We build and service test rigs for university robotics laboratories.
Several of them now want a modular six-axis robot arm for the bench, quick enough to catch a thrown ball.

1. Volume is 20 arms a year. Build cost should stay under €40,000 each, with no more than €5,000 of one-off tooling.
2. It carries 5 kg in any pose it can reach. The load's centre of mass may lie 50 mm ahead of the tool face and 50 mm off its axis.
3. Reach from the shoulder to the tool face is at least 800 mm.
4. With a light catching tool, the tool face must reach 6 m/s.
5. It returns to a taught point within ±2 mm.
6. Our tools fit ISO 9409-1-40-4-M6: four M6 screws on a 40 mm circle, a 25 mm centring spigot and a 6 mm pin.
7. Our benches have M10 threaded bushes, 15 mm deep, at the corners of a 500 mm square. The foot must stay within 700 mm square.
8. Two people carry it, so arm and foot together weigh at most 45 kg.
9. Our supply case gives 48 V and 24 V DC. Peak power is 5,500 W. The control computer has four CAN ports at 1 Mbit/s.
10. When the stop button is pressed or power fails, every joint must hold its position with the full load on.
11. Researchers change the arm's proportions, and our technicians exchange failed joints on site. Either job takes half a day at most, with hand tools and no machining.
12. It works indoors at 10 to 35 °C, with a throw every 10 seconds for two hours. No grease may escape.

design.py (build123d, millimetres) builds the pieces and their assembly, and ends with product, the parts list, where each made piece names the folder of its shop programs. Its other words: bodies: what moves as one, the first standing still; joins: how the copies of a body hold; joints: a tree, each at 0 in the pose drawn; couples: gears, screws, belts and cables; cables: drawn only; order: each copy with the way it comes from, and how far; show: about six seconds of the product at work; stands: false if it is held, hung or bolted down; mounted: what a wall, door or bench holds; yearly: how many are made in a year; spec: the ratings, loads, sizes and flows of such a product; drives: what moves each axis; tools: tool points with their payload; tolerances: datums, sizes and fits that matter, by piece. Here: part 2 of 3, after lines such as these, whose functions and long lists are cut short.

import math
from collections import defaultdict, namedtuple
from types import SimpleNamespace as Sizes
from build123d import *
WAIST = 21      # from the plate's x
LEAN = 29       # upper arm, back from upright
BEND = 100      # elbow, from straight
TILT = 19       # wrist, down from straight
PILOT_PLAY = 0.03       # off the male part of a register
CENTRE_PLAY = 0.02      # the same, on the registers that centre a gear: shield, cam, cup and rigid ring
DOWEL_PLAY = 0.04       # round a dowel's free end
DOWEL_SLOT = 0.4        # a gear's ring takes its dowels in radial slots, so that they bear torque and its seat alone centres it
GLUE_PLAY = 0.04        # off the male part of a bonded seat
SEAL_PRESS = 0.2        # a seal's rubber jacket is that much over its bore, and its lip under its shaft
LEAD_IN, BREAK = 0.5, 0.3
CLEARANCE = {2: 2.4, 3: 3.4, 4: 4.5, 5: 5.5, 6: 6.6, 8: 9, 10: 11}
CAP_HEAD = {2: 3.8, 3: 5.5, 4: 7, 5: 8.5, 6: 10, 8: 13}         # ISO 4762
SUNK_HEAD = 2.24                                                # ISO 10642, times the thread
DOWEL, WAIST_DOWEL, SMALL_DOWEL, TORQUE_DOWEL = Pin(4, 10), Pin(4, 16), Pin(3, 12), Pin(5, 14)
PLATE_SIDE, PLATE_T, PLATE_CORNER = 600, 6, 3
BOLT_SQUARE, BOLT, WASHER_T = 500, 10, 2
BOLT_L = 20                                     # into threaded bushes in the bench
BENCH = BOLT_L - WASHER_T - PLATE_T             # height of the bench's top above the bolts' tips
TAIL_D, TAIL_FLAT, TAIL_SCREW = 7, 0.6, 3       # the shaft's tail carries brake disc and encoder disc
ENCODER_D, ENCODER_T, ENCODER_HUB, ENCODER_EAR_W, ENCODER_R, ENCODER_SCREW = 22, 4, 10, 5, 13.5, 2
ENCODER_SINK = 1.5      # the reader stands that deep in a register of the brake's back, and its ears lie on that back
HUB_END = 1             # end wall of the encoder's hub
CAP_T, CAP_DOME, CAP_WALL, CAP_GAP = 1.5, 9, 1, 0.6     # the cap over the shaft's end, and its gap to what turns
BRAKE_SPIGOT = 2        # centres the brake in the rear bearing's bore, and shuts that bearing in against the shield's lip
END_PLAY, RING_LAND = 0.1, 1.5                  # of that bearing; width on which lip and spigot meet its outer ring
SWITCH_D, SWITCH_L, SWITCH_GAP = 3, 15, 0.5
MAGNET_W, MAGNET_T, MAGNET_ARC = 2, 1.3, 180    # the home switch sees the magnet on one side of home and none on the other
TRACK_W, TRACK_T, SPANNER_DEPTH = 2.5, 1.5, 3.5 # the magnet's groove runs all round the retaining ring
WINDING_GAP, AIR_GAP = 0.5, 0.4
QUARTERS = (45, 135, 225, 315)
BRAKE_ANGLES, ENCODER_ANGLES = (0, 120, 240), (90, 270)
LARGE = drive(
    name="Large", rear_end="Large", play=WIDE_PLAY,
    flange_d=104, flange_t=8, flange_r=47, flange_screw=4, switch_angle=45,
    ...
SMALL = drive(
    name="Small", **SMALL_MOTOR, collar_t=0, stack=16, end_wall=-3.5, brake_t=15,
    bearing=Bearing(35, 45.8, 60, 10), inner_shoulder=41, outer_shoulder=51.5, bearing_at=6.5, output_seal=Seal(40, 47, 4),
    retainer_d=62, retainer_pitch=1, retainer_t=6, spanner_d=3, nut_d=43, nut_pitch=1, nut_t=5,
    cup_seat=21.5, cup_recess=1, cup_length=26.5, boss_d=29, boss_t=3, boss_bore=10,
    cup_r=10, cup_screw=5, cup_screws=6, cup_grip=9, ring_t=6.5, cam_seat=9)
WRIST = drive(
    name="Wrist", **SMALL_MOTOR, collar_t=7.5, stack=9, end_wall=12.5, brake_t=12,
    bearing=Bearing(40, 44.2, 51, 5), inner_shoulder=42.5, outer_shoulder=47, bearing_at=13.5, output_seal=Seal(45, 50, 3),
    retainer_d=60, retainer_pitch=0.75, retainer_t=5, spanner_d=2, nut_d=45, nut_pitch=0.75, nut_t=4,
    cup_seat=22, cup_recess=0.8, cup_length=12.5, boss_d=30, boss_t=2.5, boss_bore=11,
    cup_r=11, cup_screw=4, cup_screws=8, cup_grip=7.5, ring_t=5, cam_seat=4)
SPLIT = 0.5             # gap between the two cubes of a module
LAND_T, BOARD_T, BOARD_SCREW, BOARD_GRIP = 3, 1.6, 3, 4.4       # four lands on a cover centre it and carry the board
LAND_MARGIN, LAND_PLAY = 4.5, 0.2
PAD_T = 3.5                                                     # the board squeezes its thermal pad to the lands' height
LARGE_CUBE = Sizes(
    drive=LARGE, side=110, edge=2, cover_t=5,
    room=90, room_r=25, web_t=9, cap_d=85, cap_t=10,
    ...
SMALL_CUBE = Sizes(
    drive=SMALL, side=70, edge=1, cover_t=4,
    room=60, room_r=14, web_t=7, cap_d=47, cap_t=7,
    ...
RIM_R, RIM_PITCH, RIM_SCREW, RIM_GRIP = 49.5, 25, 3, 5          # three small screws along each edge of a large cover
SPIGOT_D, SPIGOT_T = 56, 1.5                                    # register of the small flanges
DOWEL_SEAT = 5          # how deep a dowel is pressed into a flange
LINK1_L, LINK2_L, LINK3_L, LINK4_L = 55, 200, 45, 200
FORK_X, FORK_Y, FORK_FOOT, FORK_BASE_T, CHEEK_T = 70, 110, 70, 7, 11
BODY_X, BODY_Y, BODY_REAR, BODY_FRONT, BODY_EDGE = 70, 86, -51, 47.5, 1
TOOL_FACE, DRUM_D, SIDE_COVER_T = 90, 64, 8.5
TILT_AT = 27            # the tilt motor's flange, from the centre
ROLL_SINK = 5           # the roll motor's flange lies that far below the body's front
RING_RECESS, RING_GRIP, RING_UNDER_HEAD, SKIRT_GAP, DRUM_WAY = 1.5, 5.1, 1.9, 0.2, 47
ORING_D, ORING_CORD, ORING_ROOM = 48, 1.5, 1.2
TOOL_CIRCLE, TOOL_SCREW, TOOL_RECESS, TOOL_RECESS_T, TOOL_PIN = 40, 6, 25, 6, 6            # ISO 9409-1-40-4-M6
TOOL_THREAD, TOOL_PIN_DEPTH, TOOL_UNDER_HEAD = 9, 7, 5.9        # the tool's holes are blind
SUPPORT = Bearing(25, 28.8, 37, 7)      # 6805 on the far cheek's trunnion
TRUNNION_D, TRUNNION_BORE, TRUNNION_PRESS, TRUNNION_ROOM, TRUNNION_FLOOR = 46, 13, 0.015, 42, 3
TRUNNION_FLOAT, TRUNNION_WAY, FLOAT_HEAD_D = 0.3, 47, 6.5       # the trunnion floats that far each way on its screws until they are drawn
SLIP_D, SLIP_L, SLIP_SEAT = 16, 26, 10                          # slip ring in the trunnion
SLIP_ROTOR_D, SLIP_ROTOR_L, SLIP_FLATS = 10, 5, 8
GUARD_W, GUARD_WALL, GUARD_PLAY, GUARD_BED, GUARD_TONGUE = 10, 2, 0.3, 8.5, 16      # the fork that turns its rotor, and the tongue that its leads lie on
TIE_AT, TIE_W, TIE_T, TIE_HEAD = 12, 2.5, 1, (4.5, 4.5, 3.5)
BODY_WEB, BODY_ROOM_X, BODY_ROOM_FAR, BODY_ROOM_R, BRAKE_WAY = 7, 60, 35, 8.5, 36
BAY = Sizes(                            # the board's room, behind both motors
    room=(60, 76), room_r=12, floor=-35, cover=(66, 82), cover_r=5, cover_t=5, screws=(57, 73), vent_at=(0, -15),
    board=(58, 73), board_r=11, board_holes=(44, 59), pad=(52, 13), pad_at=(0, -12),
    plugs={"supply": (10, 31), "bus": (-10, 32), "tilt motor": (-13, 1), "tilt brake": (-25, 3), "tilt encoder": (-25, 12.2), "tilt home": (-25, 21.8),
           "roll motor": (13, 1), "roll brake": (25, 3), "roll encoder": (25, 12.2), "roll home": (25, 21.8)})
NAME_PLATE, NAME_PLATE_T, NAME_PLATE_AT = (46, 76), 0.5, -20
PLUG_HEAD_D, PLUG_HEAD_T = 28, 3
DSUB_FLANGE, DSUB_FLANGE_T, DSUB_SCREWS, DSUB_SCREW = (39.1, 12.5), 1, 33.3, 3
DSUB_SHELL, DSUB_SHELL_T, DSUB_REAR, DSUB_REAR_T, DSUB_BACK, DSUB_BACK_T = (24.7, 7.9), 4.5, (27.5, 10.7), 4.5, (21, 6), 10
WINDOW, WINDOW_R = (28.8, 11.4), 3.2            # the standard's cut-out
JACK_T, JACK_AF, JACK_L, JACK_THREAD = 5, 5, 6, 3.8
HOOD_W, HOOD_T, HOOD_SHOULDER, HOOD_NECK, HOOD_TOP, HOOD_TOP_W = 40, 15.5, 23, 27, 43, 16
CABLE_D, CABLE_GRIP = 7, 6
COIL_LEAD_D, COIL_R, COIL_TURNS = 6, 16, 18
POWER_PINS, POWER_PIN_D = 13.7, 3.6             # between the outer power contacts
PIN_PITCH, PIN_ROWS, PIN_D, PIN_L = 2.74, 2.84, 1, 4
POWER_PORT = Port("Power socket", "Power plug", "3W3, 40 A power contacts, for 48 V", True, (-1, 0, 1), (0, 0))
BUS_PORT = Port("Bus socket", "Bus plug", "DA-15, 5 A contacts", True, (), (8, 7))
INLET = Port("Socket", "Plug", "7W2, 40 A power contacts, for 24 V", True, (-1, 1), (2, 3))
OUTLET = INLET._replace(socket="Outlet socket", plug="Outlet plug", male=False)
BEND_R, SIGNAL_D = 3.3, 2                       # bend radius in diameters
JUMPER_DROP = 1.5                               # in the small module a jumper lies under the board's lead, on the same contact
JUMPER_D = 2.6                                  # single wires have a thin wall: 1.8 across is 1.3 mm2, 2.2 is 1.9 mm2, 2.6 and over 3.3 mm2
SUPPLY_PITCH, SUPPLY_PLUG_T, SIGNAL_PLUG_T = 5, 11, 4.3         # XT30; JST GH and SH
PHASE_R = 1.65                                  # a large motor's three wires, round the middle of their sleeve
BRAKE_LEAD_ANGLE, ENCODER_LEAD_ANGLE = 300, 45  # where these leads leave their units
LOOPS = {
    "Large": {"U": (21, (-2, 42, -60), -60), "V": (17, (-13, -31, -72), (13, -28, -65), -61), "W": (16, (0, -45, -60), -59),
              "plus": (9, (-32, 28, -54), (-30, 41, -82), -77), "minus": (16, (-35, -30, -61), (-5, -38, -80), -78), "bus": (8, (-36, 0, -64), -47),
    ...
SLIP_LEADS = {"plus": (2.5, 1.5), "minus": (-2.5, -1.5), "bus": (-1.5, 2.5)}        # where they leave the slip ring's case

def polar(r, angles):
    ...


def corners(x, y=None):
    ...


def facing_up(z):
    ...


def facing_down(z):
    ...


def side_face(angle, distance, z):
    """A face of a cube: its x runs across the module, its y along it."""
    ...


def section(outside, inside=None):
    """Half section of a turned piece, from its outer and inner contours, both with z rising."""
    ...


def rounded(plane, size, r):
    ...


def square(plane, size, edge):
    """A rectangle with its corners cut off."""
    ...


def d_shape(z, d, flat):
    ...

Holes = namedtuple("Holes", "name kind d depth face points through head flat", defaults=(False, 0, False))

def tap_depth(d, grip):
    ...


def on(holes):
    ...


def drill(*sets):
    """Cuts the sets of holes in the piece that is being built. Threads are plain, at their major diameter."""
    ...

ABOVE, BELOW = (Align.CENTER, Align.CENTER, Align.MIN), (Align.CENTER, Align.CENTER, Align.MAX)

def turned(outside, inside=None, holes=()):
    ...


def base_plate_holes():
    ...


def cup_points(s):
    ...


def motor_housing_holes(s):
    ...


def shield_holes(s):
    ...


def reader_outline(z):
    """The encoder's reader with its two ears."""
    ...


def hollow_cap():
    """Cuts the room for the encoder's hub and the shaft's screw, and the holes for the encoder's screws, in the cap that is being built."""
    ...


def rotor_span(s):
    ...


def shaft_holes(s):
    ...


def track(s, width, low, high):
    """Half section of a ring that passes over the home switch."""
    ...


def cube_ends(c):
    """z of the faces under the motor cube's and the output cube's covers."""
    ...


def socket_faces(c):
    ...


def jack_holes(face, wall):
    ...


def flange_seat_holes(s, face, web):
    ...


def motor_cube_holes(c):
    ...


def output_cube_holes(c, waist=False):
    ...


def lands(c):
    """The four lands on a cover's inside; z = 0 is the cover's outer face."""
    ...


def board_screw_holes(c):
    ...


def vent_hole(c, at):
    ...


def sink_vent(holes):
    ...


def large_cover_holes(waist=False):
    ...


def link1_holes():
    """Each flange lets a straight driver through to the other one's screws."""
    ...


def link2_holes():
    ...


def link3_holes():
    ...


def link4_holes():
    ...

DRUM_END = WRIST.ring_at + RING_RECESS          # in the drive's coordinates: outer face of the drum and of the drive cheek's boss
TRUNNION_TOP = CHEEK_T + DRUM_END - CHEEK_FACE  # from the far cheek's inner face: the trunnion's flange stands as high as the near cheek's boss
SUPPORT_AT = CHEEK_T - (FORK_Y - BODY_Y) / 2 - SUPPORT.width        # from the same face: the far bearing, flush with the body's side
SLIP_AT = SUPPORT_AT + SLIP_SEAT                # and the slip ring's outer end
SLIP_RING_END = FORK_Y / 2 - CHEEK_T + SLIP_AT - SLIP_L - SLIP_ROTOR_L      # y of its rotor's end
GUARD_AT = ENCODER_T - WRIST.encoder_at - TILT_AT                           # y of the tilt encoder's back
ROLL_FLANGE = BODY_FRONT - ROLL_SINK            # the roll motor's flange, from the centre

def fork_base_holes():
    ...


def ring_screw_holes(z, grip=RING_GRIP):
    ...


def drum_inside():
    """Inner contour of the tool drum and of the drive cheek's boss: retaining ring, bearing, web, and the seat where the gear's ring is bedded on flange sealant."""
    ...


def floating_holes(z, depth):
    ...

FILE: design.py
def make_lead_guard():
    """The tilt motor's shaft cap. Its fork turns the slip ring's rotor, and that one's leads are tied to its tongue, which points along +x to the board"""
    gap = SLIP_FLATS + 2 * GUARD_PLAY
    width, tip = gap + 2 * GUARD_WALL, SLIP_RING_END + SLIP_ROTOR_L - GUARD_AT - 1
    with BuildPart() as guard:
        extrude(reader_outline(0), CAP_T)
        Box(GUARD_W, width, tip, align=ABOVE)
        with Locations((0, 0, GUARD_BED)):
            Box(GUARD_W, gap, tip, align=ABOVE, mode=Mode.SUBTRACT)
            Box(GUARD_TONGUE, width, GUARD_WALL, align=(Align.MIN, Align.CENTER, Align.MAX))
        chamfer(guard.edges().filter_by(Axis.X).group_by(Axis.Z)[-1].filter_by_position(Axis.Y, -gap / 2 - BREAK, gap / 2 + BREAK), GUARD_WALL / 2)
        with Locations((TIE_AT, 0, GUARD_BED)), GridLocations(0, width, 1, 2):
            Box(TIE_W + 2 * GUARD_PLAY, width - SLIP_FLATS, GUARD_WALL, align=BELOW, mode=Mode.SUBTRACT)
        hollow_cap()
    return guard.part


def tool_drum_contours():
    inside, skirt, low = drum_inside(), WRIST.retainer_d + 0.4, ROLL_SINK + SPLIT
    return [(DRUM_D, low, BREAK), (DRUM_D, DRUM_END, BREAK)], [(skirt, low), (skirt, inside[0][1]), *inside]


def make_tool_drum():
    with BuildPart() as drum:
        revolve(section(*tool_drum_contours()), Axis.Z)
        drill(ring_screw_holes(WRIST.ring_at))
    return drum.part


def gear_cap_contours(top, recess=()):
    """A cap on a wrist gear: its skirt hides the rigid ring, and its O-ring lies in a shallow room."""
    s, skirt, room = WRIST, DRUM_END + SKIRT_GAP, ORING_ROOM
    inside = [(s.ring_d, skirt, BREAK), (s.ring_d, s.gear_end), (ORING_D, s.gear_end), (ORING_D, s.gear_end + room), (0, s.gear_end + room)]
    return [(DRUM_D, skirt, BREAK), (DRUM_D, top, 1)], [*inside, *(recess or [(0, top)])]


def gear_cap_screws(top, under_head=RING_UNDER_HEAD):
    thick = top - WRIST.gear_end
    return Holes("ring screws", "counterbored", WRIST.ring_screw, thick, facing_up(top), polar(WRIST.ring_r, WRIST.ring_angles), True, thick - under_head)


GEAR_COVER_TOP, TOOL_TOP = DRUM_END + SIDE_COVER_T, TOOL_FACE - ROLL_FLANGE


def make_gear_cover():
    """The round cover on the near cheek. With its screws out the gear's ring is free, and the wrist tilts by hand without power."""
    with BuildPart() as cover:
        revolve(section(*gear_cap_contours(GEAR_COVER_TOP)), Axis.Z)
        drill(gear_cap_screws(GEAR_COVER_TOP))
    return cover.part


def tool_flange_contours():
    floor = TOOL_TOP - TOOL_RECESS_T
    return gear_cap_contours(TOOL_TOP, [(0, floor), (TOOL_RECESS, floor), (TOOL_RECESS, TOOL_TOP, LEAD_IN)])


def tool_flange_holes():
    face = facing_up(TOOL_TOP)
    return [gear_cap_screws(TOOL_TOP, TOOL_UNDER_HEAD), Holes("tool screws", "tapped", TOOL_SCREW, TOOL_THREAD, face, polar(TOOL_CIRCLE / 2, QUARTERS), flat=True),
            Holes("tool pin", "reamed", TOOL_PIN, TOOL_PIN_DEPTH, face, [(TOOL_CIRCLE / 2, 0)])]


def make_tool_flange():
    with BuildPart() as flange:
        revolve(section(*tool_flange_contours()), Axis.Z)
        drill(*tool_flange_holes())
    return flange.part


def plug_cover_contour():
    spigot = TRUNNION_ROOM - PILOT_PLAY
    return [(spigot, -SPIGOT_T, BREAK), (spigot, 0), (DRUM_D, 0, BREAK), (DRUM_D, SIDE_COVER_T, 1)]


def plug_cover_holes():
    """It floats with the trunnion, so its screws and their heads have the same room."""
    ring = floating_holes(SIDE_COVER_T, SIDE_COVER_T)
    return [ring, Holes("ring screws' heads", "drilled", FLOAT_HEAD_D, WRIST.ring_screw + 0.1, ring.face, ring.points, flat=True), jack_holes(ring.face, SIDE_COVER_T + SPIGOT_T)]


def make_plug_cover():
    """The round cover on the far cheek, with the wrist's socket."""
    with BuildPart() as cover:
        revolve(section(plug_cover_contour()), Axis.Z)
        extrude(rounded(facing_up(SIDE_COVER_T), WINDOW, WINDOW_R), -SIDE_COVER_T - SPIGOT_T, mode=Mode.SUBTRACT)
        drill(*plug_cover_holes())
    return cover.part


TILT_PLANE = Plane((0, -TILT_AT, 0), x_dir=(0, 0, -1), z_dir=(0, -1, 0))        # the tilt drive in the body
ROLL_PLANE = Plane((0, 0, ROLL_FLANGE), x_dir=(0, 1, 0), z_dir=(0, 0, 1))        # the tool roll drive in the body
BODY_ROOM_NEAR = WRIST.flange_t + BODY_WEB - TILT_AT
BODY_ROOM_TOP = ROLL_FLANGE - WRIST.flange_t - BODY_WEB
BRAKE_WAY_END = ROLL_FLANGE + WRIST.brake_back - WRIST.brake_screw - 1


def wrist_body_holes():
    seats = [holes for plane in (TILT_PLANE, ROLL_PLANE) for holes in flange_seat_holes(WRIST, plane.offset(-WRIST.flange_t), BODY_WEB)]
    roll_screws = [seats[2]._replace(through=over_room, points=[p for p in seats[2].points if (p[0] > 0) == over_room]) for over_room in (True, False)]
    return [seats[0], seats[1], *roll_screws, seats[3],
            Holes("cover screws", "tapped", RIM_SCREW, tap_depth(RIM_SCREW, RIM_GRIP), facing_down(BODY_REAR + BAY.cover_t), corners(*BAY.screws))]


def make_wrist_body():
    """Holds the tilt motor across it, the roll motor in its front and their board at its back."""
    room_y = BODY_ROOM_FAR - BODY_ROOM_NEAR
    with BuildPart() as body:
        extrude(square(facing_up(BODY_REAR), (BODY_X, BODY_Y), BODY_EDGE), BODY_FRONT - BODY_REAR)
        extrude(rounded(facing_up(BODY_REAR), BAY.cover, BAY.cover_r), BAY.cover_t, mode=Mode.SUBTRACT)
        extrude(rounded(facing_up(BODY_REAR), BAY.room, BAY.room_r), BAY.floor - BODY_REAR, mode=Mode.SUBTRACT)
        extrude(rounded(Plane((0, BODY_ROOM_NEAR + room_y / 2, BAY.floor)), (BODY_ROOM_X, room_y), BODY_ROOM_R), BODY_ROOM_TOP - BAY.floor, mode=Mode.SUBTRACT)
        for plane in (TILT_PLANE, ROLL_PLANE):
            with Locations(plane):
                Cylinder(WRIST.flange_d / 2, WRIST.flange_t, align=BELOW, mode=Mode.SUBTRACT)
                Cylinder((WRIST.sleeve_d + 1) / 2, WRIST.flange_t + BODY_WEB + 1, align=BELOW, mode=Mode.SUBTRACT)
        with Locations(TILT_PLANE):
            Cylinder(DRUM_D / 2 + 1, BODY_Y / 2 - TILT_AT, align=ABOVE, mode=Mode.SUBTRACT)
        with Locations(ROLL_PLANE):
            Cylinder(WRIST.flange_d / 2, ROLL_SINK, align=ABOVE, mode=Mode.SUBTRACT)
            Cylinder(BRAKE_WAY / 2, ROLL_FLANGE - BRAKE_WAY_END, align=BELOW, mode=Mode.SUBTRACT)
        with Locations(side_face(90, BODY_Y / 2, 0)):
            Cylinder(SUPPORT.d / 2, BODY_Y / 2 - BODY_ROOM_FAR, align=BELOW, mode=Mode.SUBTRACT)
        drill(*wrist_body_holes())
    return body.part


def wrist_cover_holes():
    return [Holes("cover screws", "countersunk", RIM_SCREW, BAY.cover_t, facing_down(0), corners(*BAY.screws), True), vent_hole(BAY, BAY.vent_at), board_screw_holes(BAY)]


WRIST_COVER = tuple(w - 2 * LAND_PLAY for w in BAY.cover)


def make_wrist_cover():
    """Closes the body's back and carries the board. Its vent screw, backed out, is the knob that draws it from its seat"""
    with BuildPart() as cover:
        extrude(rounded(Plane.XY, WRIST_COVER, BAY.cover_r), BAY.cover_t)
        extrude(lands(BAY), LAND_T)
        drill(*wrist_cover_holes())
        sink_vent(wrist_cover_holes()[1])
    return cover.part


NAME_PLATE_R = 2


def make_name_plate():
    with BuildPart() as plate:
        extrude(rounded(Plane.XY, NAME_PLATE, NAME_PLATE_R), NAME_PLATE_T)
    return plate.part


# ================================================================ bought parts
def ring(bore, d, low, high):
    return turned([(d, low), (d, high)], [(bore, low), (bore, high)])


def hex_socket(z, af, depth):
    with BuildSketch(facing_up(z - depth)) as socket:
        RegularPolygon(af / 2, 6, major_radius=False)
    return socket.sketch


def make_cap_screw(d, length):
    """ISO 4762"""
    with BuildPart() as screw:
        revolve(section([(d, -length, 0.1 * d), (d, 0), (CAP_HEAD[d], 0), (CAP_HEAD[d], d, 0.1 * d)]), Axis.Z)
        extrude(hex_socket(d, {2: 1.5, 3: 2.5, 8: 6}.get(d, d - 1), 0.55 * d), 0.55 * d, mode=Mode.SUBTRACT)
    return screw.part


def make_sunk_screw(d, length):
    """ISO 10642"""
    with BuildPart() as screw:
        revolve(section([(d, -length, 0.1 * d), (d, -(SUNK_HEAD - 1) * d / 2), (SUNK_HEAD * d, 0)]), Axis.Z)
        extrude(hex_socket(0, {3: 2, 4: 2.5, 6: 4}[d], 0.44 * d), 0.44 * d, mode=Mode.SUBTRACT)
    return screw.part


def make_bench_bolt():
    """ISO 4017"""
    with BuildPart() as bolt:
        Cylinder(BOLT / 2, BOLT_L, align=BELOW)
        with BuildSketch():
            RegularPolygon(8, 6, major_radius=False)
        extrude(amount=6.4)
    return bolt.part


def make_bearing_rings(b):
    def raceway(d):
        return [(d, 0), (d, 0.35 * b.width), (d + 0.3 * b.width, 0.5 * b.width), (d, 0.65 * b.width), (d, b.width)]
    return turned(raceway(b.inner_d), [(b.bore, 0), (b.bore, b.width)]), turned([(b.d, 0, BREAK), (b.d, b.width, BREAK)], raceway(b.inner_d + 0.1))


def make_seal(seal):
    # A lip seal, open toward +z; its steel ring and rubber are drawn as one body
    bore, d, w = seal.bore - SEAL_PRESS, seal.d + SEAL_PRESS, seal.width
    wall = (d - bore) / 3
    return turned([(d, 0), (d, w), (d - wall, w)], [(bore + wall, 0), (bore, 0.7 * w), (bore, 0.9 * w), (bore + wall, 0.9 * w), (d - wall - 0.2, 0.4 * w)])


def make_end_cap(c):
    # A steel cup, open toward the gear, in a jacket of 0.7 rubber that the bore squeezes by 14%; drawn as one body
    return turned([(c.cap_d + SEAL_PRESS, 0, BREAK), (c.cap_d + SEAL_PRESS, c.cap_t)], [(c.cap_d - 3, 0), (c.cap_d - 3, c.cap_t - 1.5), (0, c.cap_t - 1.5), (0, c.cap_t)])


def make_stator(s):
    d, bore, low, high = s.stator_d - GLUE_PLAY, s.rotor_d + 2 * AIR_GAP, s.stack_rear, s.stack_front
    coil, coil_bore = s.stator_d - 3, bore + 2
    return turned([(coil, low - s.end_turns, 1), (coil, low), (d, low), (d, high), (coil, high), (coil, high + s.end_turns, 1)],
                  [(coil_bore, low - s.end_turns, 1), (coil_bore, low), (bore, low), (bore, high), (coil_bore, high), (coil_bore, high + s.end_turns, 1)])


def make_rotor(s):
    return ring(s.rotor_bore, s.rotor_d, *rotor_span(s))


def flexspline_bore(s):
    return s.cup_d - 2 * s.cup_wall - 0.8


def make_flexspline(s):
    # The gear's cup is drawn round and without its teeth
    boss, top, wall = s.boss_d - CENTRE_PLAY, s.cup_seat + s.boss_t, s.cup_d - 0.8
    return turned([(boss, s.cup_seat, BREAK), (boss, top - s.cup_wall), (wall, top - s.cup_wall), (wall, s.ring_at), (s.cup_d, s.ring_at), (s.cup_d, s.gear_end - BREAK)],
                  [(s.boss_bore, s.cup_seat), (s.boss_bore, top), (flexspline_bore(s), top), (flexspline_bore(s), s.gear_end - BREAK)],
                  [Holes("cup screws", "drilled", CLEARANCE[s.cup_screw], s.boss_t, facing_up(top), cup_points(s), True)])


def circular_spline_holes(s):
    kind, d = ("drilled", CLEARANCE[s.ring_screw]) if s is WRIST else ("tapped", s.ring_screw)
    return [Holes("ring screws", kind, d, s.ring_t, facing_up(s.gear_end), polar(s.ring_r, s.ring_angles), True)]


def make_circular_spline(s):
    # The gear's rigid ring has two teeth more than the cup; they aren't drawn
    d, bore = s.ring_d - CENTRE_PLAY, s.cup_d + 0.3
    with BuildPart() as spline:
        revolve(section([(d, s.ring_at, BREAK), (d, s.gear_end, BREAK)], [(bore, s.ring_at), (bore, s.gear_end)]), Axis.Z)
        drill(*circular_spline_holes(s))
        for angle in s.ring_dowels:
            with BuildSketch(facing_up(s.ring_at)), Locations(*polar(s.ring_r, [angle])):
                SlotCenterToCenter(DOWEL_SLOT, TORQUE_DOWEL.d + DOWEL_PLAY, rotation=angle)
            extrude(amount=s.ring_t, mode=Mode.SUBTRACT)
    return spline.part


def make_wave_generator(s):
    # A D-shaped bore takes the shaft. An Oldham coupling between hub and cam lets the cam centre itself in the cup.
    # The oval cam with its flexible bearing and that coupling is drawn as one round disc
    d, low, top, seat = flexspline_bore(s) - 0.2, s.shaft_end - s.cam_seat, s.gear_end - BREAK, s.shaft_end + s.cam_wall
    way, head = CLEARANCE[s.cam_screw], CAP_HEAD[s.cam_screw] + 1.5
    with BuildPart() as cam:
        revolve(section([(s.cam_hub, low), (s.cam_hub, s.ring_at), (d, s.ring_at, BREAK), (d, top, BREAK)], [(way, low), (way, seat), (head, seat), (head, top)]), Axis.Z)
        extrude(d_shape(low, s.cam_bore, s.cam_flat - PILOT_PLAY), s.cam_seat, mode=Mode.SUBTRACT)
    return cam.part


def brake_holes(s):
    back = facing_down(-s.brake_t)
    return [Holes("brake screws", "drilled", CLEARANCE[s.brake_screw], s.brake_t, back, polar(s.brake_r, BRAKE_ANGLES), True),
            Holes("encoder screws", "tapped", ENCODER_SCREW, tap_depth(ENCODER_SCREW, 4), back, polar(ENCODER_R, ENCODER_ANGLES))]


def make_brake(s):
    # z = 0 is the mounting face. Magnet, armature and plate are one body, drawn released; the friction disc is one with its hub
    hub, plate, low, high = math.floor(s.rear_bearing.inner_d), 2 * s.brake_r - 2 * s.brake_screw - 1, -4, -2
    spigot, land, reader = s.rear_bearing.d - CENTRE_PLAY, s.rear_bearing.d - 2 * RING_LAND, ENCODER_SINK - s.brake_t
    body = turned([(s.brake_d, -s.brake_t, BREAK), (s.brake_d, 0, BREAK), (spigot, 0), (spigot, BRAKE_SPIGOT, BREAK)],
                  [(ENCODER_D, -s.brake_t, BREAK), (ENCODER_D, reader + BREAK), (hub + 2, reader + BREAK), (hub + 2, low - 0.1), (plate + 1, low - 0.1), (plate + 1, high + 0.1),
                   (land, high + 0.1), (land, BRAKE_SPIGOT)], brake_holes(s))
    with BuildPart() as rotor:
        revolve(section([(hub, reader), (hub, low), (plate, low), (plate, high), (hub, high), (hub, BRAKE_SPIGOT)]), Axis.Z)
        extrude(d_shape(reader, TAIL_D, TAIL_FLAT - PILOT_PLAY), BRAKE_SPIGOT - reader, mode=Mode.SUBTRACT)
    return body, rotor.part


def make_encoder():
    """Reader with its pilot and two ears, and the disc with its hub; z = 0 is the pilot's face."""
    d, pilot, low, high = ENCODER_D - 4, ENCODER_D - PILOT_PLAY, -2.8, -2.2
    with BuildPart() as reader:
        extrude(reader_outline(-ENCODER_T), ENCODER_T - ENCODER_SINK)
        revolve(section([(pilot, -ENCODER_SINK), (pilot, 0, BREAK)]), Axis.Z)
        revolve(section([(ENCODER_HUB + 1, -ENCODER_T), (ENCODER_HUB + 1, low - 0.3), (d + 1, low - 0.3), (d + 1, high + 0.3), (ENCODER_HUB + 1, high + 0.3), (ENCODER_HUB + 1, 0)]), Axis.Z, mode=Mode.SUBTRACT)
        with Locations(*polar(ENCODER_R, ENCODER_ANGLES)):
            Hole(CLEARANCE[ENCODER_SCREW] / 2)
    with BuildPart() as wheel:
        revolve(section([(ENCODER_HUB, -ENCODER_T), (ENCODER_HUB, low), (d, low), (d, high), (ENCODER_HUB, high), (ENCODER_HUB, 0)]), Axis.Z)
        extrude(d_shape(0, TAIL_D, TAIL_FLAT - PILOT_PLAY), HUB_END - ENCODER_T, mode=Mode.SUBTRACT)
        Hole(CLEARANCE[TAIL_SCREW] / 2)
    return reader.part, wheel.part


def dsub_shell(z, play=0):
    with BuildSketch(facing_up(z)) as shell:
        Trapezoid(DSUB_SHELL[0] + play, DSUB_SHELL[1] + play, 80)
        fillet(shell.vertices(), 2 + play / 2)
    return shell.sketch


def dsub_contacts(port, z, play=0):
    with BuildSketch(facing_up(z)) as contacts:
        for k in port.power:
            with Locations((k * POWER_PINS / 2, 0)):
                Circle((POWER_PIN_D + play) / 2)
        for y, count in zip((-PIN_ROWS / 2, PIN_ROWS / 2), port.signals):
            if count:
                with Locations((0, y)), GridLocations(PIN_PITCH, 0, count, 1):
                    Circle((PIN_D + play) / 2)
    return contacts.sketch


def dsub_half(port, male, z, way):
    """Adds the mating half that stands on z toward way: a rim round pins, or a boss with their holes."""
    extrude(dsub_shell(z, 1.4 * male), way * DSUB_SHELL_T)
    if male:
        extrude(dsub_shell(z, 0.2), way * DSUB_SHELL_T, mode=Mode.SUBTRACT)
        extrude(dsub_contacts(port, z), way * PIN_L)
    else:
        extrude(dsub_contacts(port, z, 0.2), way * DSUB_SHELL_T, mode=Mode.SUBTRACT)


def make_socket(port):
    """z = 0 is the wall's outer face."""
    with BuildPart() as socket:
        extrude(rounded(Plane.XY, DSUB_FLANGE, 1), DSUB_FLANGE_T)
        dsub_half(port, port.male, DSUB_FLANGE_T, 1)
        extrude(rounded(Plane.XY, DSUB_REAR, WINDOW_R), -DSUB_REAR_T)
        extrude(rounded(Plane.XY, DSUB_BACK, 1), -DSUB_BACK_T)
        with GridLocations(DSUB_SCREWS, 0, 2, 1):
            Hole((DSUB_SCREW + 0.2) / 2)
    return socket.part


def make_jack_screw():
    with BuildPart() as jack:
        with BuildSketch():
            RegularPolygon(JACK_AF / 2, 6, major_radius=False)
        extrude(amount=JACK_T)
        Cylinder(DSUB_SCREW / 2, JACK_L, align=BELOW)
        with Locations(facing_up(JACK_T)):
            Cylinder(DSUB_SCREW / 2, JACK_THREAD, align=BELOW, mode=Mode.SUBTRACT)
    return jack.part


def make_plug(port):
    """The plug in its die-cast hood, placed as on its socket."""
    foot = DSUB_FLANGE_T + JACK_T
    half = [(HOOD_W / 2, foot), (HOOD_W / 2, HOOD_SHOULDER), (HOOD_NECK / 2, HOOD_SHOULDER), (HOOD_NECK / 2, HOOD_SHOULDER + 10), (HOOD_TOP_W / 2, HOOD_TOP)]
    with BuildPart() as plug:
        with BuildSketch(Plane.XZ):
            Polygon(*half, *[(-x, z) for x, z in half[::-1]], align=None)
        extrude(amount=HOOD_T / 2, both=True)
        chamfer(plug.edges().filter_by(Axis.Y, reverse=True).filter_by(lambda e: e.center().Z > HOOD_SHOULDER + 1), 1.5)
        dsub_half(port, not port.male, foot, -1)
        with GridLocations(DSUB_SCREWS, 0, 2, 1), Locations(facing_up(HOOD_SHOULDER)):
            Cylinder(CLEARANCE[DSUB_SCREW] / 2, HOOD_SHOULDER - foot, align=BELOW, mode=Mode.SUBTRACT)
        with Locations(facing_up(HOOD_TOP)):
            Cylinder(CABLE_D / 2 + 0.2, CABLE_GRIP, align=BELOW, mode=Mode.SUBTRACT)
    return plug.part


def make_protective_plug():
    """Sits in the tool flange's recess until a tool is fitted."""
    low, d = 0.5 - TOOL_RECESS_T, TOOL_RECESS + SEAL_PRESS
    return turned([(d, low, LEAD_IN), (d, 0), (PLUG_HEAD_D, 0), (PLUG_HEAD_D, PLUG_HEAD_T, 1)], [(TOOL_RECESS - 2, low), (TOOL_RECESS - 2, 1), (0, 1), (0, PLUG_HEAD_T)])


def make_pad(c):
    with BuildPart() as pad:
        Box(*c.pad, PAD_T, align=ABOVE)
    return pad.part


def make_oring():
    with BuildPart() as oring:
        Torus((ORING_D - ORING_CORD) / 2, ORING_CORD / 2)
    return oring.part


def make_home_magnet(s):
    """z = 0 is the retaining ring's face; home is the end that lies on +x."""
    with BuildPart() as magnet:
        revolve(track(s, MAGNET_W, TRACK_T - MAGNET_T, TRACK_T), Axis.Z, MAGNET_ARC)
    return magnet.part


def make_slip_ring():
    """Case and rotor; z = 0 is the case's end in its seat, and the rotor's flats look along y."""
    d = SLIP_D - GLUE_PLAY
    with BuildPart() as rotor:
        with BuildSketch(facing_up(-SLIP_L)):
            Circle(SLIP_ROTOR_D / 2)
            Rectangle(SLIP_ROTOR_D + 2, SLIP_FLATS, mode=Mode.INTERSECT)
        extrude(amount=-SLIP_ROTOR_L)
    return turned([(d, -SLIP_L, BREAK), (d, 0, LEAD_IN)]), rotor.part


def make_cable_tie():
    """Drawn up round the guard's tongue and the leads on it; z = 0 is the tongue's face."""
    high = GUARD_WALL + SMALL_CUBE.supply_d
    with BuildPart() as tie:
        with BuildSketch(Plane.YZ), Locations((0, high / 2 - GUARD_WALL)):
            RectangleRounded(SLIP_FLATS + 2 * TIE_T, high + 2 * TIE_T, TIE_T)
            Rectangle(SLIP_FLATS, high, mode=Mode.SUBTRACT)
        extrude(amount=TIE_W / 2, both=True)
        with Locations((0, 0, SMALL_CUBE.supply_d)):
            Box(*TIE_HEAD, align=ABOVE)
    return tie.part


def make_pin(d, length):
    return turned([(d, 0, 0.1 * d), (d, length, 0.1 * d)])


# ================================================================ where each copy stands
places, bodies, joins = defaultdict(list), defaultdict(list), []
UP, DOWN = (0, 0, 1), (0, 0, -1)
FLIP = Rot(180, 0, 0)


def put(piece, body, *locations):
    """Places copies of a piece on a body, and gives their names."""
    names = [f"{piece}-{len(places[piece]) + k + 1}" for k in range(len(locations))]
    places[piece] += locations
    bodies[body] += names
    return names


def point(frame, *p):
    return [round(v, 3) for v in (frame * Pos(*p)).position]


def direction(frame, *way):
    return [round(v, 6) for v in ((frame * Pos(*way)).position - frame.position).normalized()]


def step(names, frame, way, travel):
    return {"put": names, "from": direction(frame, *way), "travel": travel}


def group(name, steps, frame, way, travel):
    return [{"group": name, "steps": steps}, step(["@" + name], frame, way, travel)]


def join(how, *pairs):
    joins.extend([a, b[0], how] for some, b in pairs for a in some)


def screws(piece, body, frame, holes, lift=0, travel=40):
    """Screws in a set of holes, their heads that far above the holes' face."""
    seats = [frame * at * Pos(0, 0, lift - (holes.head if holes.kind == "counterbored" else 0)) for at in on(holes)]
    return step(put(piece, body, *seats), seats[0], UP, travel)


def dowels(piece, body, frame, holes, host, deep):
    """Dowels, pressed that deep into a set of holes."""
    seats = [frame * at * Pos(0, 0, -deep) for at in on(holes)]
    pins = put(piece, body, *seats)
    join("press", (pins, host))
    return step(pins, seats[0], UP, 25)


# home: the angle from the home switch to the magnet's edge, each on its own cube; the edge passes the switch in the middle of the joint's range
Joint = namedtuple("Joint", "name s ratio frame output_frame motor_body output_body home", defaults=(0,))
units = defaultdict(Sizes)      # for each joint, the copies that its drive and its couple name


def motor_steps(j, cap="Shaft cap"):
    """The motor, built aside and put into its seat."""
    s, at, fixed, turning = j.s, j.frame, j.motor_body, j.name + " rotor"
    n, r = s.name, s.rear_end
    housing, stator = put(f"{n} motor housing", fixed, at), put(f"{n} stator", fixed, at)
    shaft, rotor = put(f"{n} motor shaft", turning, at), put(f"{n} rotor", turning, at)
    seal = put(f"{r} shaft seal", fixed, at * Pos(0, 0, s.cup_seat - s.shaft_seal.width))
    spring = put(f"{r} wave spring", fixed, at * Pos(0, 0, s.end_wall + s.front_bearing.width))
    front, rear = [put(f"Bearing {BALL_BEARINGS[b]} inner ring", turning, at * Pos(0, 0, z)) + put(f"Bearing {BALL_BEARINGS[b]} outer ring", fixed, at * Pos(0, 0, z))
                   for b, z in ((s.front_bearing, s.end_wall), (s.rear_bearing, s.rear_bearing_at))]
    behind_shield, behind_brake = at * Pos(0, 0, s.brake_at), at * Pos(0, 0, s.encoder_at)
    shield = put(f"{r} bearing shield", fixed, behind_shield)
    sleeve = put(f"{r} lead sleeve", fixed, *[behind_shield * Pos(*p) for p in polar(s.lead_r, s.lead_angles)])
    brake = put(f"{n} brake", fixed, behind_shield) + put(f"{n} brake disc", turning, behind_shield)
    encoder = put("Encoder reader", fixed, behind_brake) + put("Encoder disc", turning, behind_brake)
    switch = put("Home switch", fixed, at * Pos(*polar(s.flange_r, [s.switch_angle])[0], s.retainer_at - SWITCH_GAP - SWITCH_L))
    join("glue", (stator, housing), (rotor, shaft), (switch, housing), (sleeve, shield))
    join("press", (seal, housing), ([front[0], rear[0]], shaft))        # the rings are a transition fit, held to their shoulders by spring and screw
    units[j.name].motor = stator + rotor
    steps = [{"put": housing}, step(stator, at, DOWN, 80), step(seal + switch, at, UP, 40), step(spring, at, DOWN, 80),
             *group(j.name + " shaft", [{"put": shaft}, step(rotor, at, DOWN, 90), step(front, at, UP, 90)], at, DOWN, 150),
             *group(j.name + " shield", [{"put": shield}, step(rear, at, DOWN, 20)], at, DOWN, 50),
             step(sleeve, at, DOWN, 20), screws("Shield screw, thread lock", fixed, behind_shield, shield_holes(s)[0]),
             step(brake, at, DOWN, 40), screws(f"{n} brake screw, thread lock", fixed, behind_shield, brake_holes(s)[0]),
             step(encoder, at, DOWN, 20), screws("Shaft screw, thread lock", turning, at, shaft_holes(s)[0], BREAK + HUB_END),
             step(put(cap, fixed, behind_brake * facing_down(-ENCODER_T).location), at, DOWN, 20),
             screws("Encoder screw, thread lock", fixed, behind_shield, brake_holes(s)[1], ENCODER_T - ENCODER_SINK + CAP_T)]
    return [*group(j.name + " motor", steps, at, UP, 120), screws(f"{r} flange screw, thread lock", fixed, at, motor_housing_holes(s)[0])]


def bearing_steps(j, housing):
    """Output bearing, retaining ring, seal and magnet, into the output housing."""
    s, at, n = j.s, j.output_frame, j.s.name
    rings = put(f"{n} output bearing inner ring", j.motor_body, j.frame * Pos(0, 0, s.bearing_at)) + put(f"{n} output bearing outer ring", j.output_body, at * Pos(0, 0, s.bearing_at))
    seat = at * Pos(0, 0, s.retainer_at)
    retainer, seal = put(f"{n} retaining ring", j.output_body, seat), put(f"{n} output seal", j.output_body, seat)
    magnet = put(f"{s.rear_end} home magnet", j.output_body, seat * Rot(0, 0, s.switch_angle + j.home))
    join("press", (seal, retainer))
    join("glue", (magnet, retainer))
    return [step(rings, at, DOWN, 40), step(retainer, at, DOWN, 30), step(seal + magnet, at, DOWN, 30)]

def gear_steps(j):
    """Ring nut, cup and wave generator, through the open output housing."""
    s, at, n, turning = j.s, j.frame, j.s.name, j.name + " rotor"
    cup = units[j.name].cup = put(f"{n} flexspline {j.ratio - 1}", j.motor_body, at)
    cam = units[j.name].cam = put(f"{n} wave generator {j.ratio - 1}", turning, at)
    return [step(put(f"{n} ring nut", j.motor_body, at * Pos(0, 0, s.nut_at)), at, UP, 100), step(cup, at, UP, 100),
            screws(f"{n} cup screw, thread lock", j.motor_body, at, motor_housing_holes(s)[2], s.boss_t, 100), step(cam, at, UP, 80),
            screws("Large cam screw, thread lock" if s is LARGE else "Shaft screw, thread lock", turning, at, shaft_holes(s)[1], s.cam_wall, 60)]


def rigid_ring(j):
    units[j.name].ring = put(f"{j.s.name} circular spline {j.ratio - 1}", j.output_body, j.output_frame)
    return units[j.name].ring


def socket_steps(port, body, frame):
    """A socket on its jack screws, and its plug."""
    jacks = jack_holes(Plane.XY, 0)
    return [step(put(port.socket, body, frame), frame, UP, 20), screws("Jack screw, thread lock", body, frame, jacks, DSUB_FLANGE_T, 15),
            step(put(port.plug, body, frame), frame, UP, 20), screws("Plug screw", body, frame, jacks, HOOD_SHOULDER, 30)]


def board_frame(c, cover):
    return cover * Pos(0, 0, c.cover_t + LAND_T)


def board_steps(name, c, body, cover, frame):
    """A cover with its thermal pad and board."""
    pad = put(f"{name} thermal pad", body, frame * Pos(*c.pad_at, c.cover_t))
    join("glue", (pad, cover))
    return [{"put": cover}, step(pad, frame, UP, 10), step(put(f"{name} drive board", body, board_frame(c, frame)), frame, UP, 20),
            screws("Board screw, thread lock", body, frame, board_screw_holes(c), BOARD_T, 20)]


def cover_frames(j, c, turn=0):
    low, high = cube_ends(c)
    return j.frame * Pos(0, 0, low - c.cover_t), j.output_frame * Pos(0, 0, high + c.cover_t) * Rot(0, 0, turn) * FLIP


def module_steps(j, c, turn=0):
    """A rotary module of two cubes. turn: how its output cover lies."""
    s, n, at, out = j.s, j.s.name, j.frame, j.output_frame
    kind = "Waist" if j is WAIST_JOINT else n
    cube, cap = put(f"{kind} output cube", j.output_body, out), put(f"{n} end cap", j.output_body, out * Pos(0, 0, s.gear_end))
    join("press", (cap, cube))
    motor_cube, cover = put(f"{n} motor cube", j.motor_body, at), f"{kind} cover"
    ports = (POWER_PORT, BUS_PORT) if c is LARGE_CUBE else (OUTLET, INLET)
    flange_pins = [dowels("Torque dowel", j.motor_body, at, h, motor_cube, TORQUE_DOWEL.length / 2) for h in motor_cube_holes(c) if h.name == "flange dowels"]
    ring_pins = [dowels("Torque dowel", j.output_body, out, h, cube, c.cap_t + TORQUE_DOWEL.length / 2) for h in output_cube_holes(c) if h.name == "ring dowels"]
    output = [{"put": cube}, *ring_pins, step(rigid_ring(j), out, DOWN, 90),
              screws(f"{n} ring screw, thread lock", j.output_body, out, output_cube_holes(c)[0], travel=50),
              step(put(f"{n} spacer", j.output_body, out * Pos(0, 0, s.nut_at)), out, DOWN, 80), *bearing_steps(j, cube)]
    rear, front = cover_frames(j, c, turn)
    steps = [{"put": motor_cube}, *flange_pins, *motor_steps(j), *group(j.name + " output", output, out, UP, 100), *gear_steps(j), step(cap, out, UP, 50),
             *[s for port, face in zip(ports, socket_faces(c)) for s in socket_steps(port, j.motor_body, at * face.location)],
             *group(j.name + " board", board_steps(n, c, j.motor_body, put(cover, j.motor_body, rear), rear), at, DOWN, 30),
             step(put(cover, j.output_body, front), out, UP, 20)]
    if c is LARGE_CUBE:
        corner, rim, vent, _ = large_cover_holes()
        for body, frame in ((j.motor_body, rear), (j.output_body, front)):
            steps += [screws("Cover screw, thread lock", body, frame, rim), screws("Vent screw, thread lock", body, frame, vent)]
            if j is not WAIST_JOINT:      # the waist's corners take the foot screws and link 1's
                steps.append(screws("Corner screw, thread lock", body, frame, corner))
    return steps


def wrist_steps():
    tilt, roll, s = TILT_JOINT, ROLL_JOINT, WRIST
    body, plate = put("Wrist body", "wrist", BODY), put("Name plate", "wrist", BODY * Plane((BODY_X / 2, 0, NAME_PLATE_AT), x_dir=(0, 0, -1), z_dir=(1, 0, 0)).location)
    steps = [{"put": body}, step(plate, BODY, (1, 0, 0), 10), *motor_steps(tilt, "Lead guard"), *motor_steps(roll)]
    for j, housing, cap, screw, holes in ((roll, "Tool drum", "Tool flange", "Tool flange screw, thread lock", tool_flange_holes()[0]),
                                          (tilt, "Drive cheek", "Gear cover", "Small ring screw, thread lock", gear_cap_screws(GEAR_COVER_TOP))):
        out, moved = j.output_frame, j.output_body
        drum, closing = put(housing, moved, out), put(cap, moved, out)
        oring = put("Gear O-ring", moved, out * Pos(0, 0, s.gear_end + ORING_ROOM / 2))
        steps += [*group(j.name + " output", [{"put": drum}, *bearing_steps(j, drum)], out, UP, 50), *gear_steps(j),
                  step(rigid_ring(j), out, UP, 20),
                  *group(j.name + " cap", [{"put": closing}, step(oring, out, DOWN, 10)], out, UP, 20),
                  screws(screw, moved, out, holes)]
    far, outer, seat = FAR_CHEEK, FAR_CHEEK * Pos(0, 0, TRUNNION_TOP), FAR_CHEEK * Pos(0, 0, SUPPORT_AT)
    trunnion, support = put("Trunnion", "fork", far), put("Bearing 6805 inner ring", "fork", seat) + put("Bearing 6805 outer ring", "wrist", seat)
    base, rear = put("Fork base", "fork", FOOT), BODY * Pos(0, 0, BODY_REAR)
    slip_ring = put("Slip ring", "fork", far * Pos(0, 0, SLIP_AT)) + put("Slip ring rotor", "wrist", GUARD * Pos(0, 0, SLIP_RING_END + SLIP_ROTOR_L + SLIP_L - GUARD_AT))
    tie, plug = put("Cable tie", "wrist", GUARD * Pos(TIE_AT, 0, GUARD_BED)), put("Protective plug", "tool", roll.output_frame * Pos(0, 0, TOOL_TOP))
    ring, heads, _ = plug_cover_holes()
    join("glue", (plate, body), (slip_ring[:1], trunnion))
    join("press", (support[:1], trunnion), (plug, ["Tool flange-1"]))
    join("tie", (tie, ["Lead guard-1"]))
    return [*steps, step(put("Support cheek", "fork", far), far, UP, 20),
            *group("trunnion", [{"put": trunnion}, step(support, far, DOWN, 20), step(slip_ring, far, DOWN, 20)], far, UP, 60), {"put": tie, "in_place": "tied"},
            *group("wrist board", board_steps("Wrist", BAY, "wrist", put("Wrist cover", "wrist", rear), rear), BODY, DOWN, 30),
            screws("Cover screw, thread lock", "wrist", rear, wrist_cover_holes()[0]), screws("Vent screw, thread lock", "wrist", rear, wrist_cover_holes()[1]),
            *group("fork base", [{"put": base}, dowels("Dowel", "fork", FOOT, fork_base_holes()[2], base, DOWEL.length / 2)], FOOT, DOWN, 30),
            screws("Fork screw, thread lock", "fork", FOOT, fork_base_holes()[0]),
            step(put("Plug cover", "fork", outer), far, UP, 20), screws("Trunnion screw, thread lock", "fork", outer, ring, -heads.depth),
            *socket_steps(INLET, "fork", WRIST_SOCKET), step(plug, BODY, UP, 15)]


def flange_seats(frame, holes):
    """Where the heads of a flange's screws lie, on its inner face."""
    return [frame * at * Pos(0, 0, -holes.depth) * FLIP for at in on(holes)]


def flange_screws(piece, body, frame, holes, lift):
    """The screws of a flange; each pair comes in from its side, that far above its seats."""
    steps = []
    for side in (1, -1):
        seats = [seat for seat, (x, _) in zip(flange_seats(frame, holes), holes.points) if x * side > 0]
        path = [[round(length * v, 3) for v in direction(seats[0], *way)] for way, length in ((UP, lift), ((side, 0, 0), 40))]
        steps.append({"put": put(piece, body, *seats), "path": path})
    return steps


BALL_BEARINGS = {LARGE.front_bearing: 6003, LARGE.rear_bearing: 6901, SMALL.front_bearing: 688, SUPPORT: 6805}
CUBE, HALF = LARGE_CUBE.side, LARGE_CUBE.side / 2
UPPER_ARM_L, ELBOW_SPAN = LINK2_L + CUBE, 150
ACROSS = Pos(0, HALF + SPLIT, 0) * Rot(90, 0, 0)        # a module that lies across the arm, its output cube in the arm's plane

PLATE = Pos(0, 0, BENCH)
WAIST_AT = PLATE * Pos(0, 0, PLATE_T + CUBE - SPLIT)
LINK1 = PLATE * Pos(0, 0, PLATE_T + 2 * CUBE) * Rot(0, 0, WAIST)
TURRET = LINK1 * Pos(0, 0, LINK1_L + HALF)
UPPER_ARM = TURRET * Rot(0, -LEAN, 0)
LINK2 = UPPER_ARM * Pos(0, CUBE, HALF)
ELBOW = UPPER_ARM * Pos(0, 0, UPPER_ARM_L)
FOREARM = ELBOW * Rot(0, BEND, 0)
LINK3 = FOREARM * Pos(0, 0, HALF)
ROLL_AT = LINK3 * Pos(0, 0, LINK3_L + SMALL_CUBE.side - SPLIT)
LINK4 = LINK3 * Pos(0, 0, LINK3_L + 2 * SMALL_CUBE.side)
FOOT = LINK4 * Pos(0, 0, LINK4_L)
FORK = FOOT * Pos(0, 0, FORK_FOOT)
BODY = FORK * Rot(0, TILT, 0)
FAR_CHEEK = FORK * side_face(90, FORK_Y / 2 - CHEEK_T, 0).location
GUARD = BODY * TILT_PLANE.location * facing_down(WRIST.encoder_at - ENCODER_T).location
WRIST_SOCKET = FAR_CHEEK * Pos(0, 0, TRUNNION_TOP + SIDE_COVER_T)

WAIST_JOINT = Joint("waist", LARGE, 51, WAIST_AT, WAIST_AT * Rot(0, 0, WAIST), "base", "turret")
SHOULDER_JOINT = Joint("shoulder", LARGE, 101, UPPER_ARM * ACROSS, TURRET * ACROSS, "upper arm", "turret", -5)
ELBOW_JOINT = Joint("elbow", LARGE, 51, ELBOW * ACROSS, FOREARM * ACROSS, "upper arm", "forearm", ELBOW_SPAN / 2)
FOREARM_JOINT = Joint("forearm roll", SMALL, 51, ROLL_AT, ROLL_AT, "forearm", "fork")
TILT_JOINT = Joint("wrist tilt", WRIST, 121, BODY * TILT_PLANE.location, FORK * side_face(270, TILT_AT, 0).location, "wrist", "fork", -90)
ROLL_JOINT = Joint("tool roll", WRIST, 101, BODY * ROLL_PLANE.location, BODY * Pos(0, 0, ROLL_FLANGE), "wrist", "tool", 90)
JOINTS = (WAIST_JOINT, SHOULDER_JOINT, ELBOW_JOINT, FOREARM_JOINT, TILT_JOINT, ROLL_JOINT)


def arm_steps():
    plate, link1, link2 = put("Base plate", "base", PLATE), put("Link 1", "turret", LINK1), put("Link 2", "upper arm", LINK2)
    link3, link4 = put("Link 3", "forearm", LINK3), put("Link 4", "fork", LINK4)
    (feet, bolts, foot_pins), h1, h2, h3, h4 = base_plate_holes(), link1_holes(), link2_holes(), link3_holes(), link4_holes()
    screw, small = "Link screw, thread lock", "Small link screw, thread lock"
    forearm = [*module_steps(FOREARM_JOINT, SMALL_CUBE),
               *group("cone", [{"put": link3}, dowels("Dowel", "forearm", LINK3, h3[1], link3, DOWEL_SEAT), dowels("Small dowel", "forearm", LINK3, h3[3], link3, DOWEL_SEAT - 1)], LINK3, DOWN, 20),
               step(put(small, "forearm", *flange_seats(LINK3, h3[2])), LINK3, DOWN, 70),
               *group("forearm tube", [{"put": link4}, dowels("Small dowel", "fork", LINK4, h4[1], link4, DOWEL_SEAT - 1), dowels("Small dowel", "fork", LINK4, h4[3], link4, DOWEL_SEAT)], LINK4, UP, 20),
               *flange_screws(small, "fork", LINK4, h4[0], 30)]
    # The shoulder goes on before the plate does: its screws are driven from below, past the waist's motor cube and through the output cube's corners.
    column = [*module_steps(WAIST_JOINT, LARGE_CUBE),
              *group("waist tube", [{"put": link1}, dowels("Waist dowel", "turret", LINK1, h1[1], link1, DOWEL_SEAT), dowels("Dowel", "turret", LINK1, h1[3], link1, DOWEL_SEAT)], LINK1, UP, 30),
              *flange_screws("Waist link screw, thread lock", "turret", LINK1, h1[0], 24),
              *group("shoulder module", module_steps(SHOULDER_JOINT, LARGE_CUBE), LINK1, UP, 30), *flange_screws(screw, "turret", LINK1, h1[2], 20)]
    return [{"put": plate}, dowels("Waist dowel", "base", PLATE, foot_pins, plate, WAIST_DOWEL.length),
            *group("column", column, PLATE, UP, 30), screws("Foot screw, thread lock", "base", PLATE, feet),
            step(put("Bench washer", "base", *[PLATE * at for at in on(bolts)]), PLATE, UP, 20), screws("Bench bolt", "base", PLATE, bolts, WASHER_T, 30),
            *group("upper arm tube", [{"put": link2}, *[dowels("Dowel", "upper arm", LINK2, h, link2, DOWEL_SEAT) for h in h2[1::2]]], LINK2, UP, 30),
            *flange_screws(screw, "upper arm", LINK2, h2[0], 30),
            *group("elbow module", module_steps(ELBOW_JOINT, LARGE_CUBE, 180), LINK2, UP, 30), *flange_screws(screw, "upper arm", LINK2, h2[2], 30),
            *group("forearm module", forearm, LINK3, UP, 30), step(put(screw, "forearm", *flange_seats(LINK3, h3[0])), LINK3, UP, 30),
            *group("wrist unit", wrist_steps(), FOOT, UP, 30), *flange_screws("Wrist foot screw, thread lock", "fork", LINK4, h4[2], 30)]


order = arm_steps()


# ================================================================ cables
BLACK, RED, GREY = "black rubber", "#b3231c plastic", "grey plastic"


def station(body, frame, at, way):
    return [body, point(frame, *at), direction(frame, *way)]


def wire(d, finish, body, frame, *turning_points):
    """A lead inside a housing: straight from point to point, bent round each"""
    points = [Vector(p) for p in turning_points]
    ways = [(b - a).normalized() for a, b in zip(points, points[1:])]
    stations = [(points[0], ways[0])]
    for p, a, b in zip(points[1:], ways, ways[1:]):
        half, r = math.radians(a.get_angle(b)) / 2, BEND_R * d
        reach, middle = r * math.tan(half), (p + (b - a).normalized() * (r / math.cos(half) - r), a + b)
        stations += [(p - a * reach, a), *([middle] if a.dot(b) < 0 else []), (p + b * reach, b)]
    return {"d": d, "finish": finish, "through": [station(body, frame, *s) for s in (*stations, (points[-1], ways[-1]))]}


# Each lead ends in a keyed crimp housing, which is left out
Lead = namedtuple("Lead", "d finish source way plug")       # source and way: where and how it starts; plug: where it ends on the board


def looped(lead, loop, body, frame):
    straight, *turns, high = loop
    first = Vector(lead.source) + Vector(lead.way) * straight
    return wire(lead.d, lead.finish, body, frame, lead.source, first, *turns, (*lead.plug[:2], high), lead.plug)


def stator_leads(s):
    """Where the motor's three phases leave its end turns: for one sleeve, or for one each."""
    sleeves = [Vector(*p, s.stack_rear - s.end_turns) for p in polar(s.lead_r, s.lead_angles)]
    return sleeves if len(sleeves) > 1 else [sleeves[0] + p for p in polar(PHASE_R, (270, 30, 150))]


def switch_lead(s):
    return Vector(*polar(s.flange_r, [s.switch_angle])[0], s.retainer_at - SWITCH_GAP - SWITCH_L)


def from_rim(d, angle, z):
    return (*polar(d / 2, [angle])[0], z), (*polar(1, [angle])[0], 0)


def encoder_lead(s):
    return from_rim(ENCODER_D, ENCODER_LEAD_ANGLE, s.brake_back - (ENCODER_T - ENCODER_SINK) / 2)


def module_leads(c):
    """From the sockets, motor, brake, encoder and home switch to the board"""
    s, top, back, inward = c.drive, cube_ends(c)[0] + LAND_T + BOARD_T, DSUB_BACK_T - c.side / 2, (1, 0, 0)
    large, lower = c is LARGE_CUBE, c.sockets[1]
    upper = c.sockets[0] + (0 if large else JUMPER_DROP)

    def plug(name, height=SIGNAL_PLUG_T, x=0, y=0):
        return c.plugs[name][0] + x, c.plugs[name][1] + y, top + height

    leads = {name: Lead(c.supply_d, finish, (back, side * POWER_PINS / 2, upper), inward, plug("supply", SUPPLY_PLUG_T, **{"y" if large else "x": side * SUPPLY_PITCH / 2}))
             for name, finish, side in (("plus", RED, 1), ("minus", BLACK, -1))}
    return {**leads, **{name: Lead(c.motor_d, BLACK, p, DOWN, plug("motor", c.motor_plug_t, y=k * c.phase_pitch)) for name, k, p in zip("WVU", (-1, 0, 1), stator_leads(s))},
            "bus": Lead(SIGNAL_D, GREY, (back, 0, lower if large else upper), inward, plug("bus")),
            "home": Lead(SIGNAL_D, GREY, switch_lead(s), DOWN, plug("home")),
            "brake": Lead(SIGNAL_D, RED, *from_rim(s.brake_d, BRAKE_LEAD_ANGLE, s.brake_back + SIGNAL_D), plug("brake")),
            "encoder": Lead(SIGNAL_D, GREY, *encoder_lead(s), plug("encoder"))}


def module_wires(j, c):
    return [looped(lead, LOOPS[j.s.name][name], j.motor_body, j.frame) for name, lead in module_leads(c).items()]


def through_wires():
    """In the small module, supply and bus go on to the wrist's socket"""
    back, (upper, lower), j = DSUB_BACK_T - SMALL_CUBE.side / 2, SMALL_CUBE.sockets, FOREARM_JOINT
    low, high = lower - JUMPER_DROP, upper - JUMPER_DROP + 0.3
    return [wire(d, finish, j.motor_body, j.frame, (back, y, low), (back + BEND_R * d + 0.1, y, low), (back + BEND_R * d + 0.1, y, high), (back, y, high))
            for y, d, finish in ((POWER_PINS / 2, JUMPER_D, RED), (0, SIGNAL_D, GREY), (-POWER_PINS / 2, JUMPER_D, BLACK))]


# Supply and bus across the tilt: diameter, colour, x of the socket's contact in the far cheek, and x of the lead on the slip ring's rotor in the wrist's body
TRUNNION_WIRES = {"plus": (SMALL_CUBE.supply_d, RED, -POWER_PINS / 2, 2.4), "minus": (SMALL_CUBE.supply_d, BLACK, POWER_PINS / 2, 0), "bus": (SIGNAL_D, GREY, 0, -2.4)}


def socket_leads():
    """From the wrist's socket to the slip ring's case, in the far cheek's coordinates"""
    back = TRUNNION_TOP + SIDE_COVER_T - DSUB_BACK_T
    return {name: Lead(d, finish, (x, 0, back), DOWN, (*SLIP_LEADS[name], SLIP_AT)) for name, (d, finish, x, _) in TRUNNION_WIRES.items()}


def wrist_leads():
    """From the slip ring's rotor and from both drives to the board"""
    s, c, top = WRIST, SMALL_CUBE, BODY_REAR + BAY.cover_t + LAND_T + BOARD_T

    def plug(name, height=SIGNAL_PLUG_T, x=0):
        return BAY.plugs[name][0] + x, BAY.plugs[name][1], top + height

    ends = (plug("supply", SUPPLY_PLUG_T, SUPPLY_PITCH / 2), plug("supply", SUPPLY_PLUG_T, -SUPPLY_PITCH / 2), plug("bus"))
    leads = {name: Lead(d, finish, (x, SLIP_RING_END, 0), (0, -1, 0), end) for (name, (d, finish, _, x)), end in zip(TRUNNION_WIRES.items(), ends)}
    sources = {"home": (GREY, switch_lead(s), DOWN), "brake": (RED, (*polar(s.brake_r, [BRAKE_LEAD_ANGLE])[0], s.brake_back), DOWN), "encoder": (GREY, *encoder_lead(s))}
    for axis, plane in (("tilt", TILT_PLANE), ("roll", ROLL_PLANE)):
        leads.update({f"{axis} {name}": Lead(SIGNAL_D, finish, plane.from_local_coords(source), plane.from_local_coords(way) - plane.origin, plug(f"{axis} {name}"))
                      for name, (finish, source, way) in sources.items()})
        leads.update({f"{axis} {name}": Lead(c.motor_d, BLACK, plane.from_local_coords(source), -plane.z_dir, plug(f"{axis} motor", c.motor_plug_t, k * c.phase_pitch))
                      for name, k, source in zip("WVU", (1, 0, -1), stator_leads(s))})
    return leads


def wrist_loop(name, lead):
    """The slip ring's leads first bend down onto the guard's tongue and run along it, through the tie, to the height that their loop gives first."""
    if name not in TRUNNION_WIRES:
        return LOOPS["Wrist"][name]
    (low, *loop), bed = LOOPS["Wrist"][name], GUARD_AT + GUARD_BED + lead.d / 2
    return SLIP_RING_END - bed, (lead.source[0], bed, low), *loop


def wrist_wires():
    """Supply and bus go from the socket to the slip ring, both on the fork, and from its rotor to the board, so that no lead twists with the tilt"""
    return [*[looped(lead, LOOPS["Trunnion"][name], "fork", FAR_CHEEK) for name, lead in socket_leads().items()],
            *[looped(lead, wrist_loop(name, lead), "wrist", BODY) for name, lead in wrist_leads().items()]]


def hood(body, socket, way=UP):
    """A cable's two stations in a plug's clamp."""
    return [station(body, socket, (0, 0, z), way) for z in (HOOD_TOP - CABLE_GRIP, HOOD_TOP + 2)[::way[2]]]


def module_hood(j, c, k):
    return hood(j.motor_body, j.frame * socket_faces(c)[k].location)


def free(body, frame, *points):
    return [[body, point(frame, *p)] for p in points]


def cable(d, *stations):
    # At a free station a cable runs along the halving line between its neighbours. It hangs free, though each station goes with the nearest body
    at = [Vector(*s[1]) for s in stations]
    ways = [(b - a).normalized() for a, b in zip(at, at[1:])]
    halving = [ways[0], *[a + b for a, b in zip(ways, ways[1:])], ways[-1]]
    return {"d": d, "finish": BLACK, "through": [s if len(s) > 2 else [*s, direction(Location(), *way)] for s, way in zip(stations, halving)]}


# The bundle lies loose along the back of the bench and runs on over its corner to the supply case and the computer; it is drawn as far as that corner
BUNDLE = ((-415, 125, 50), (-450, 20, 58), (-470, -195, 65), (-485, -295, 75), (-495, -375, 82), (-485, -450, 58), (-455, -497, 0))


def bundle(place, first=0, last=None):
    """Five cables lie round a sixth; a seventh place stays free."""
    u, v = ([(0, 0)] + polar(CABLE_D + 0.5, range(0, 360, 60)))[place]
    ways = [Vector(b) - Vector(a) for a, b in zip((BUNDLE[0], *BUNDLE), (*BUNDLE[1:], BUNDLE[-1]))]
    planes = [Plane(p, x_dir=way.cross(Vector(UP)), z_dir=way) for p, way in zip(BUNDLE, ways)]
    return on_bench(*[plane.from_local_coords((u, v)) for plane in planes[first:last]])


def on_bench(*points):
    return free("base", PLATE, *points)


def coil(*through):
    # The wrist's coiled lead, four stations a turn. It hangs free and winds round link 4 as that rolls, though its stations go with the fork
    line, stations = Edge.make_spline([Vector(p) for p in through]), []
    for k in range(4 * COIL_TURNS + 1):
        t, angle = k / (4 * COIL_TURNS), 180 - 90 * k
        frame = FOREARM * Plane(line @ t, x_dir=Vector(0, 1, 0).cross(line % t), z_dir=line % t).location
        stations.append(station("fork", frame, polar(COIL_R, [angle])[0], (*polar(math.tau * COIL_R, [angle - 90])[0], line.length / COIL_TURNS)))
    return stations


TURNED = PLATE * Rot(0, 0, WAIST)
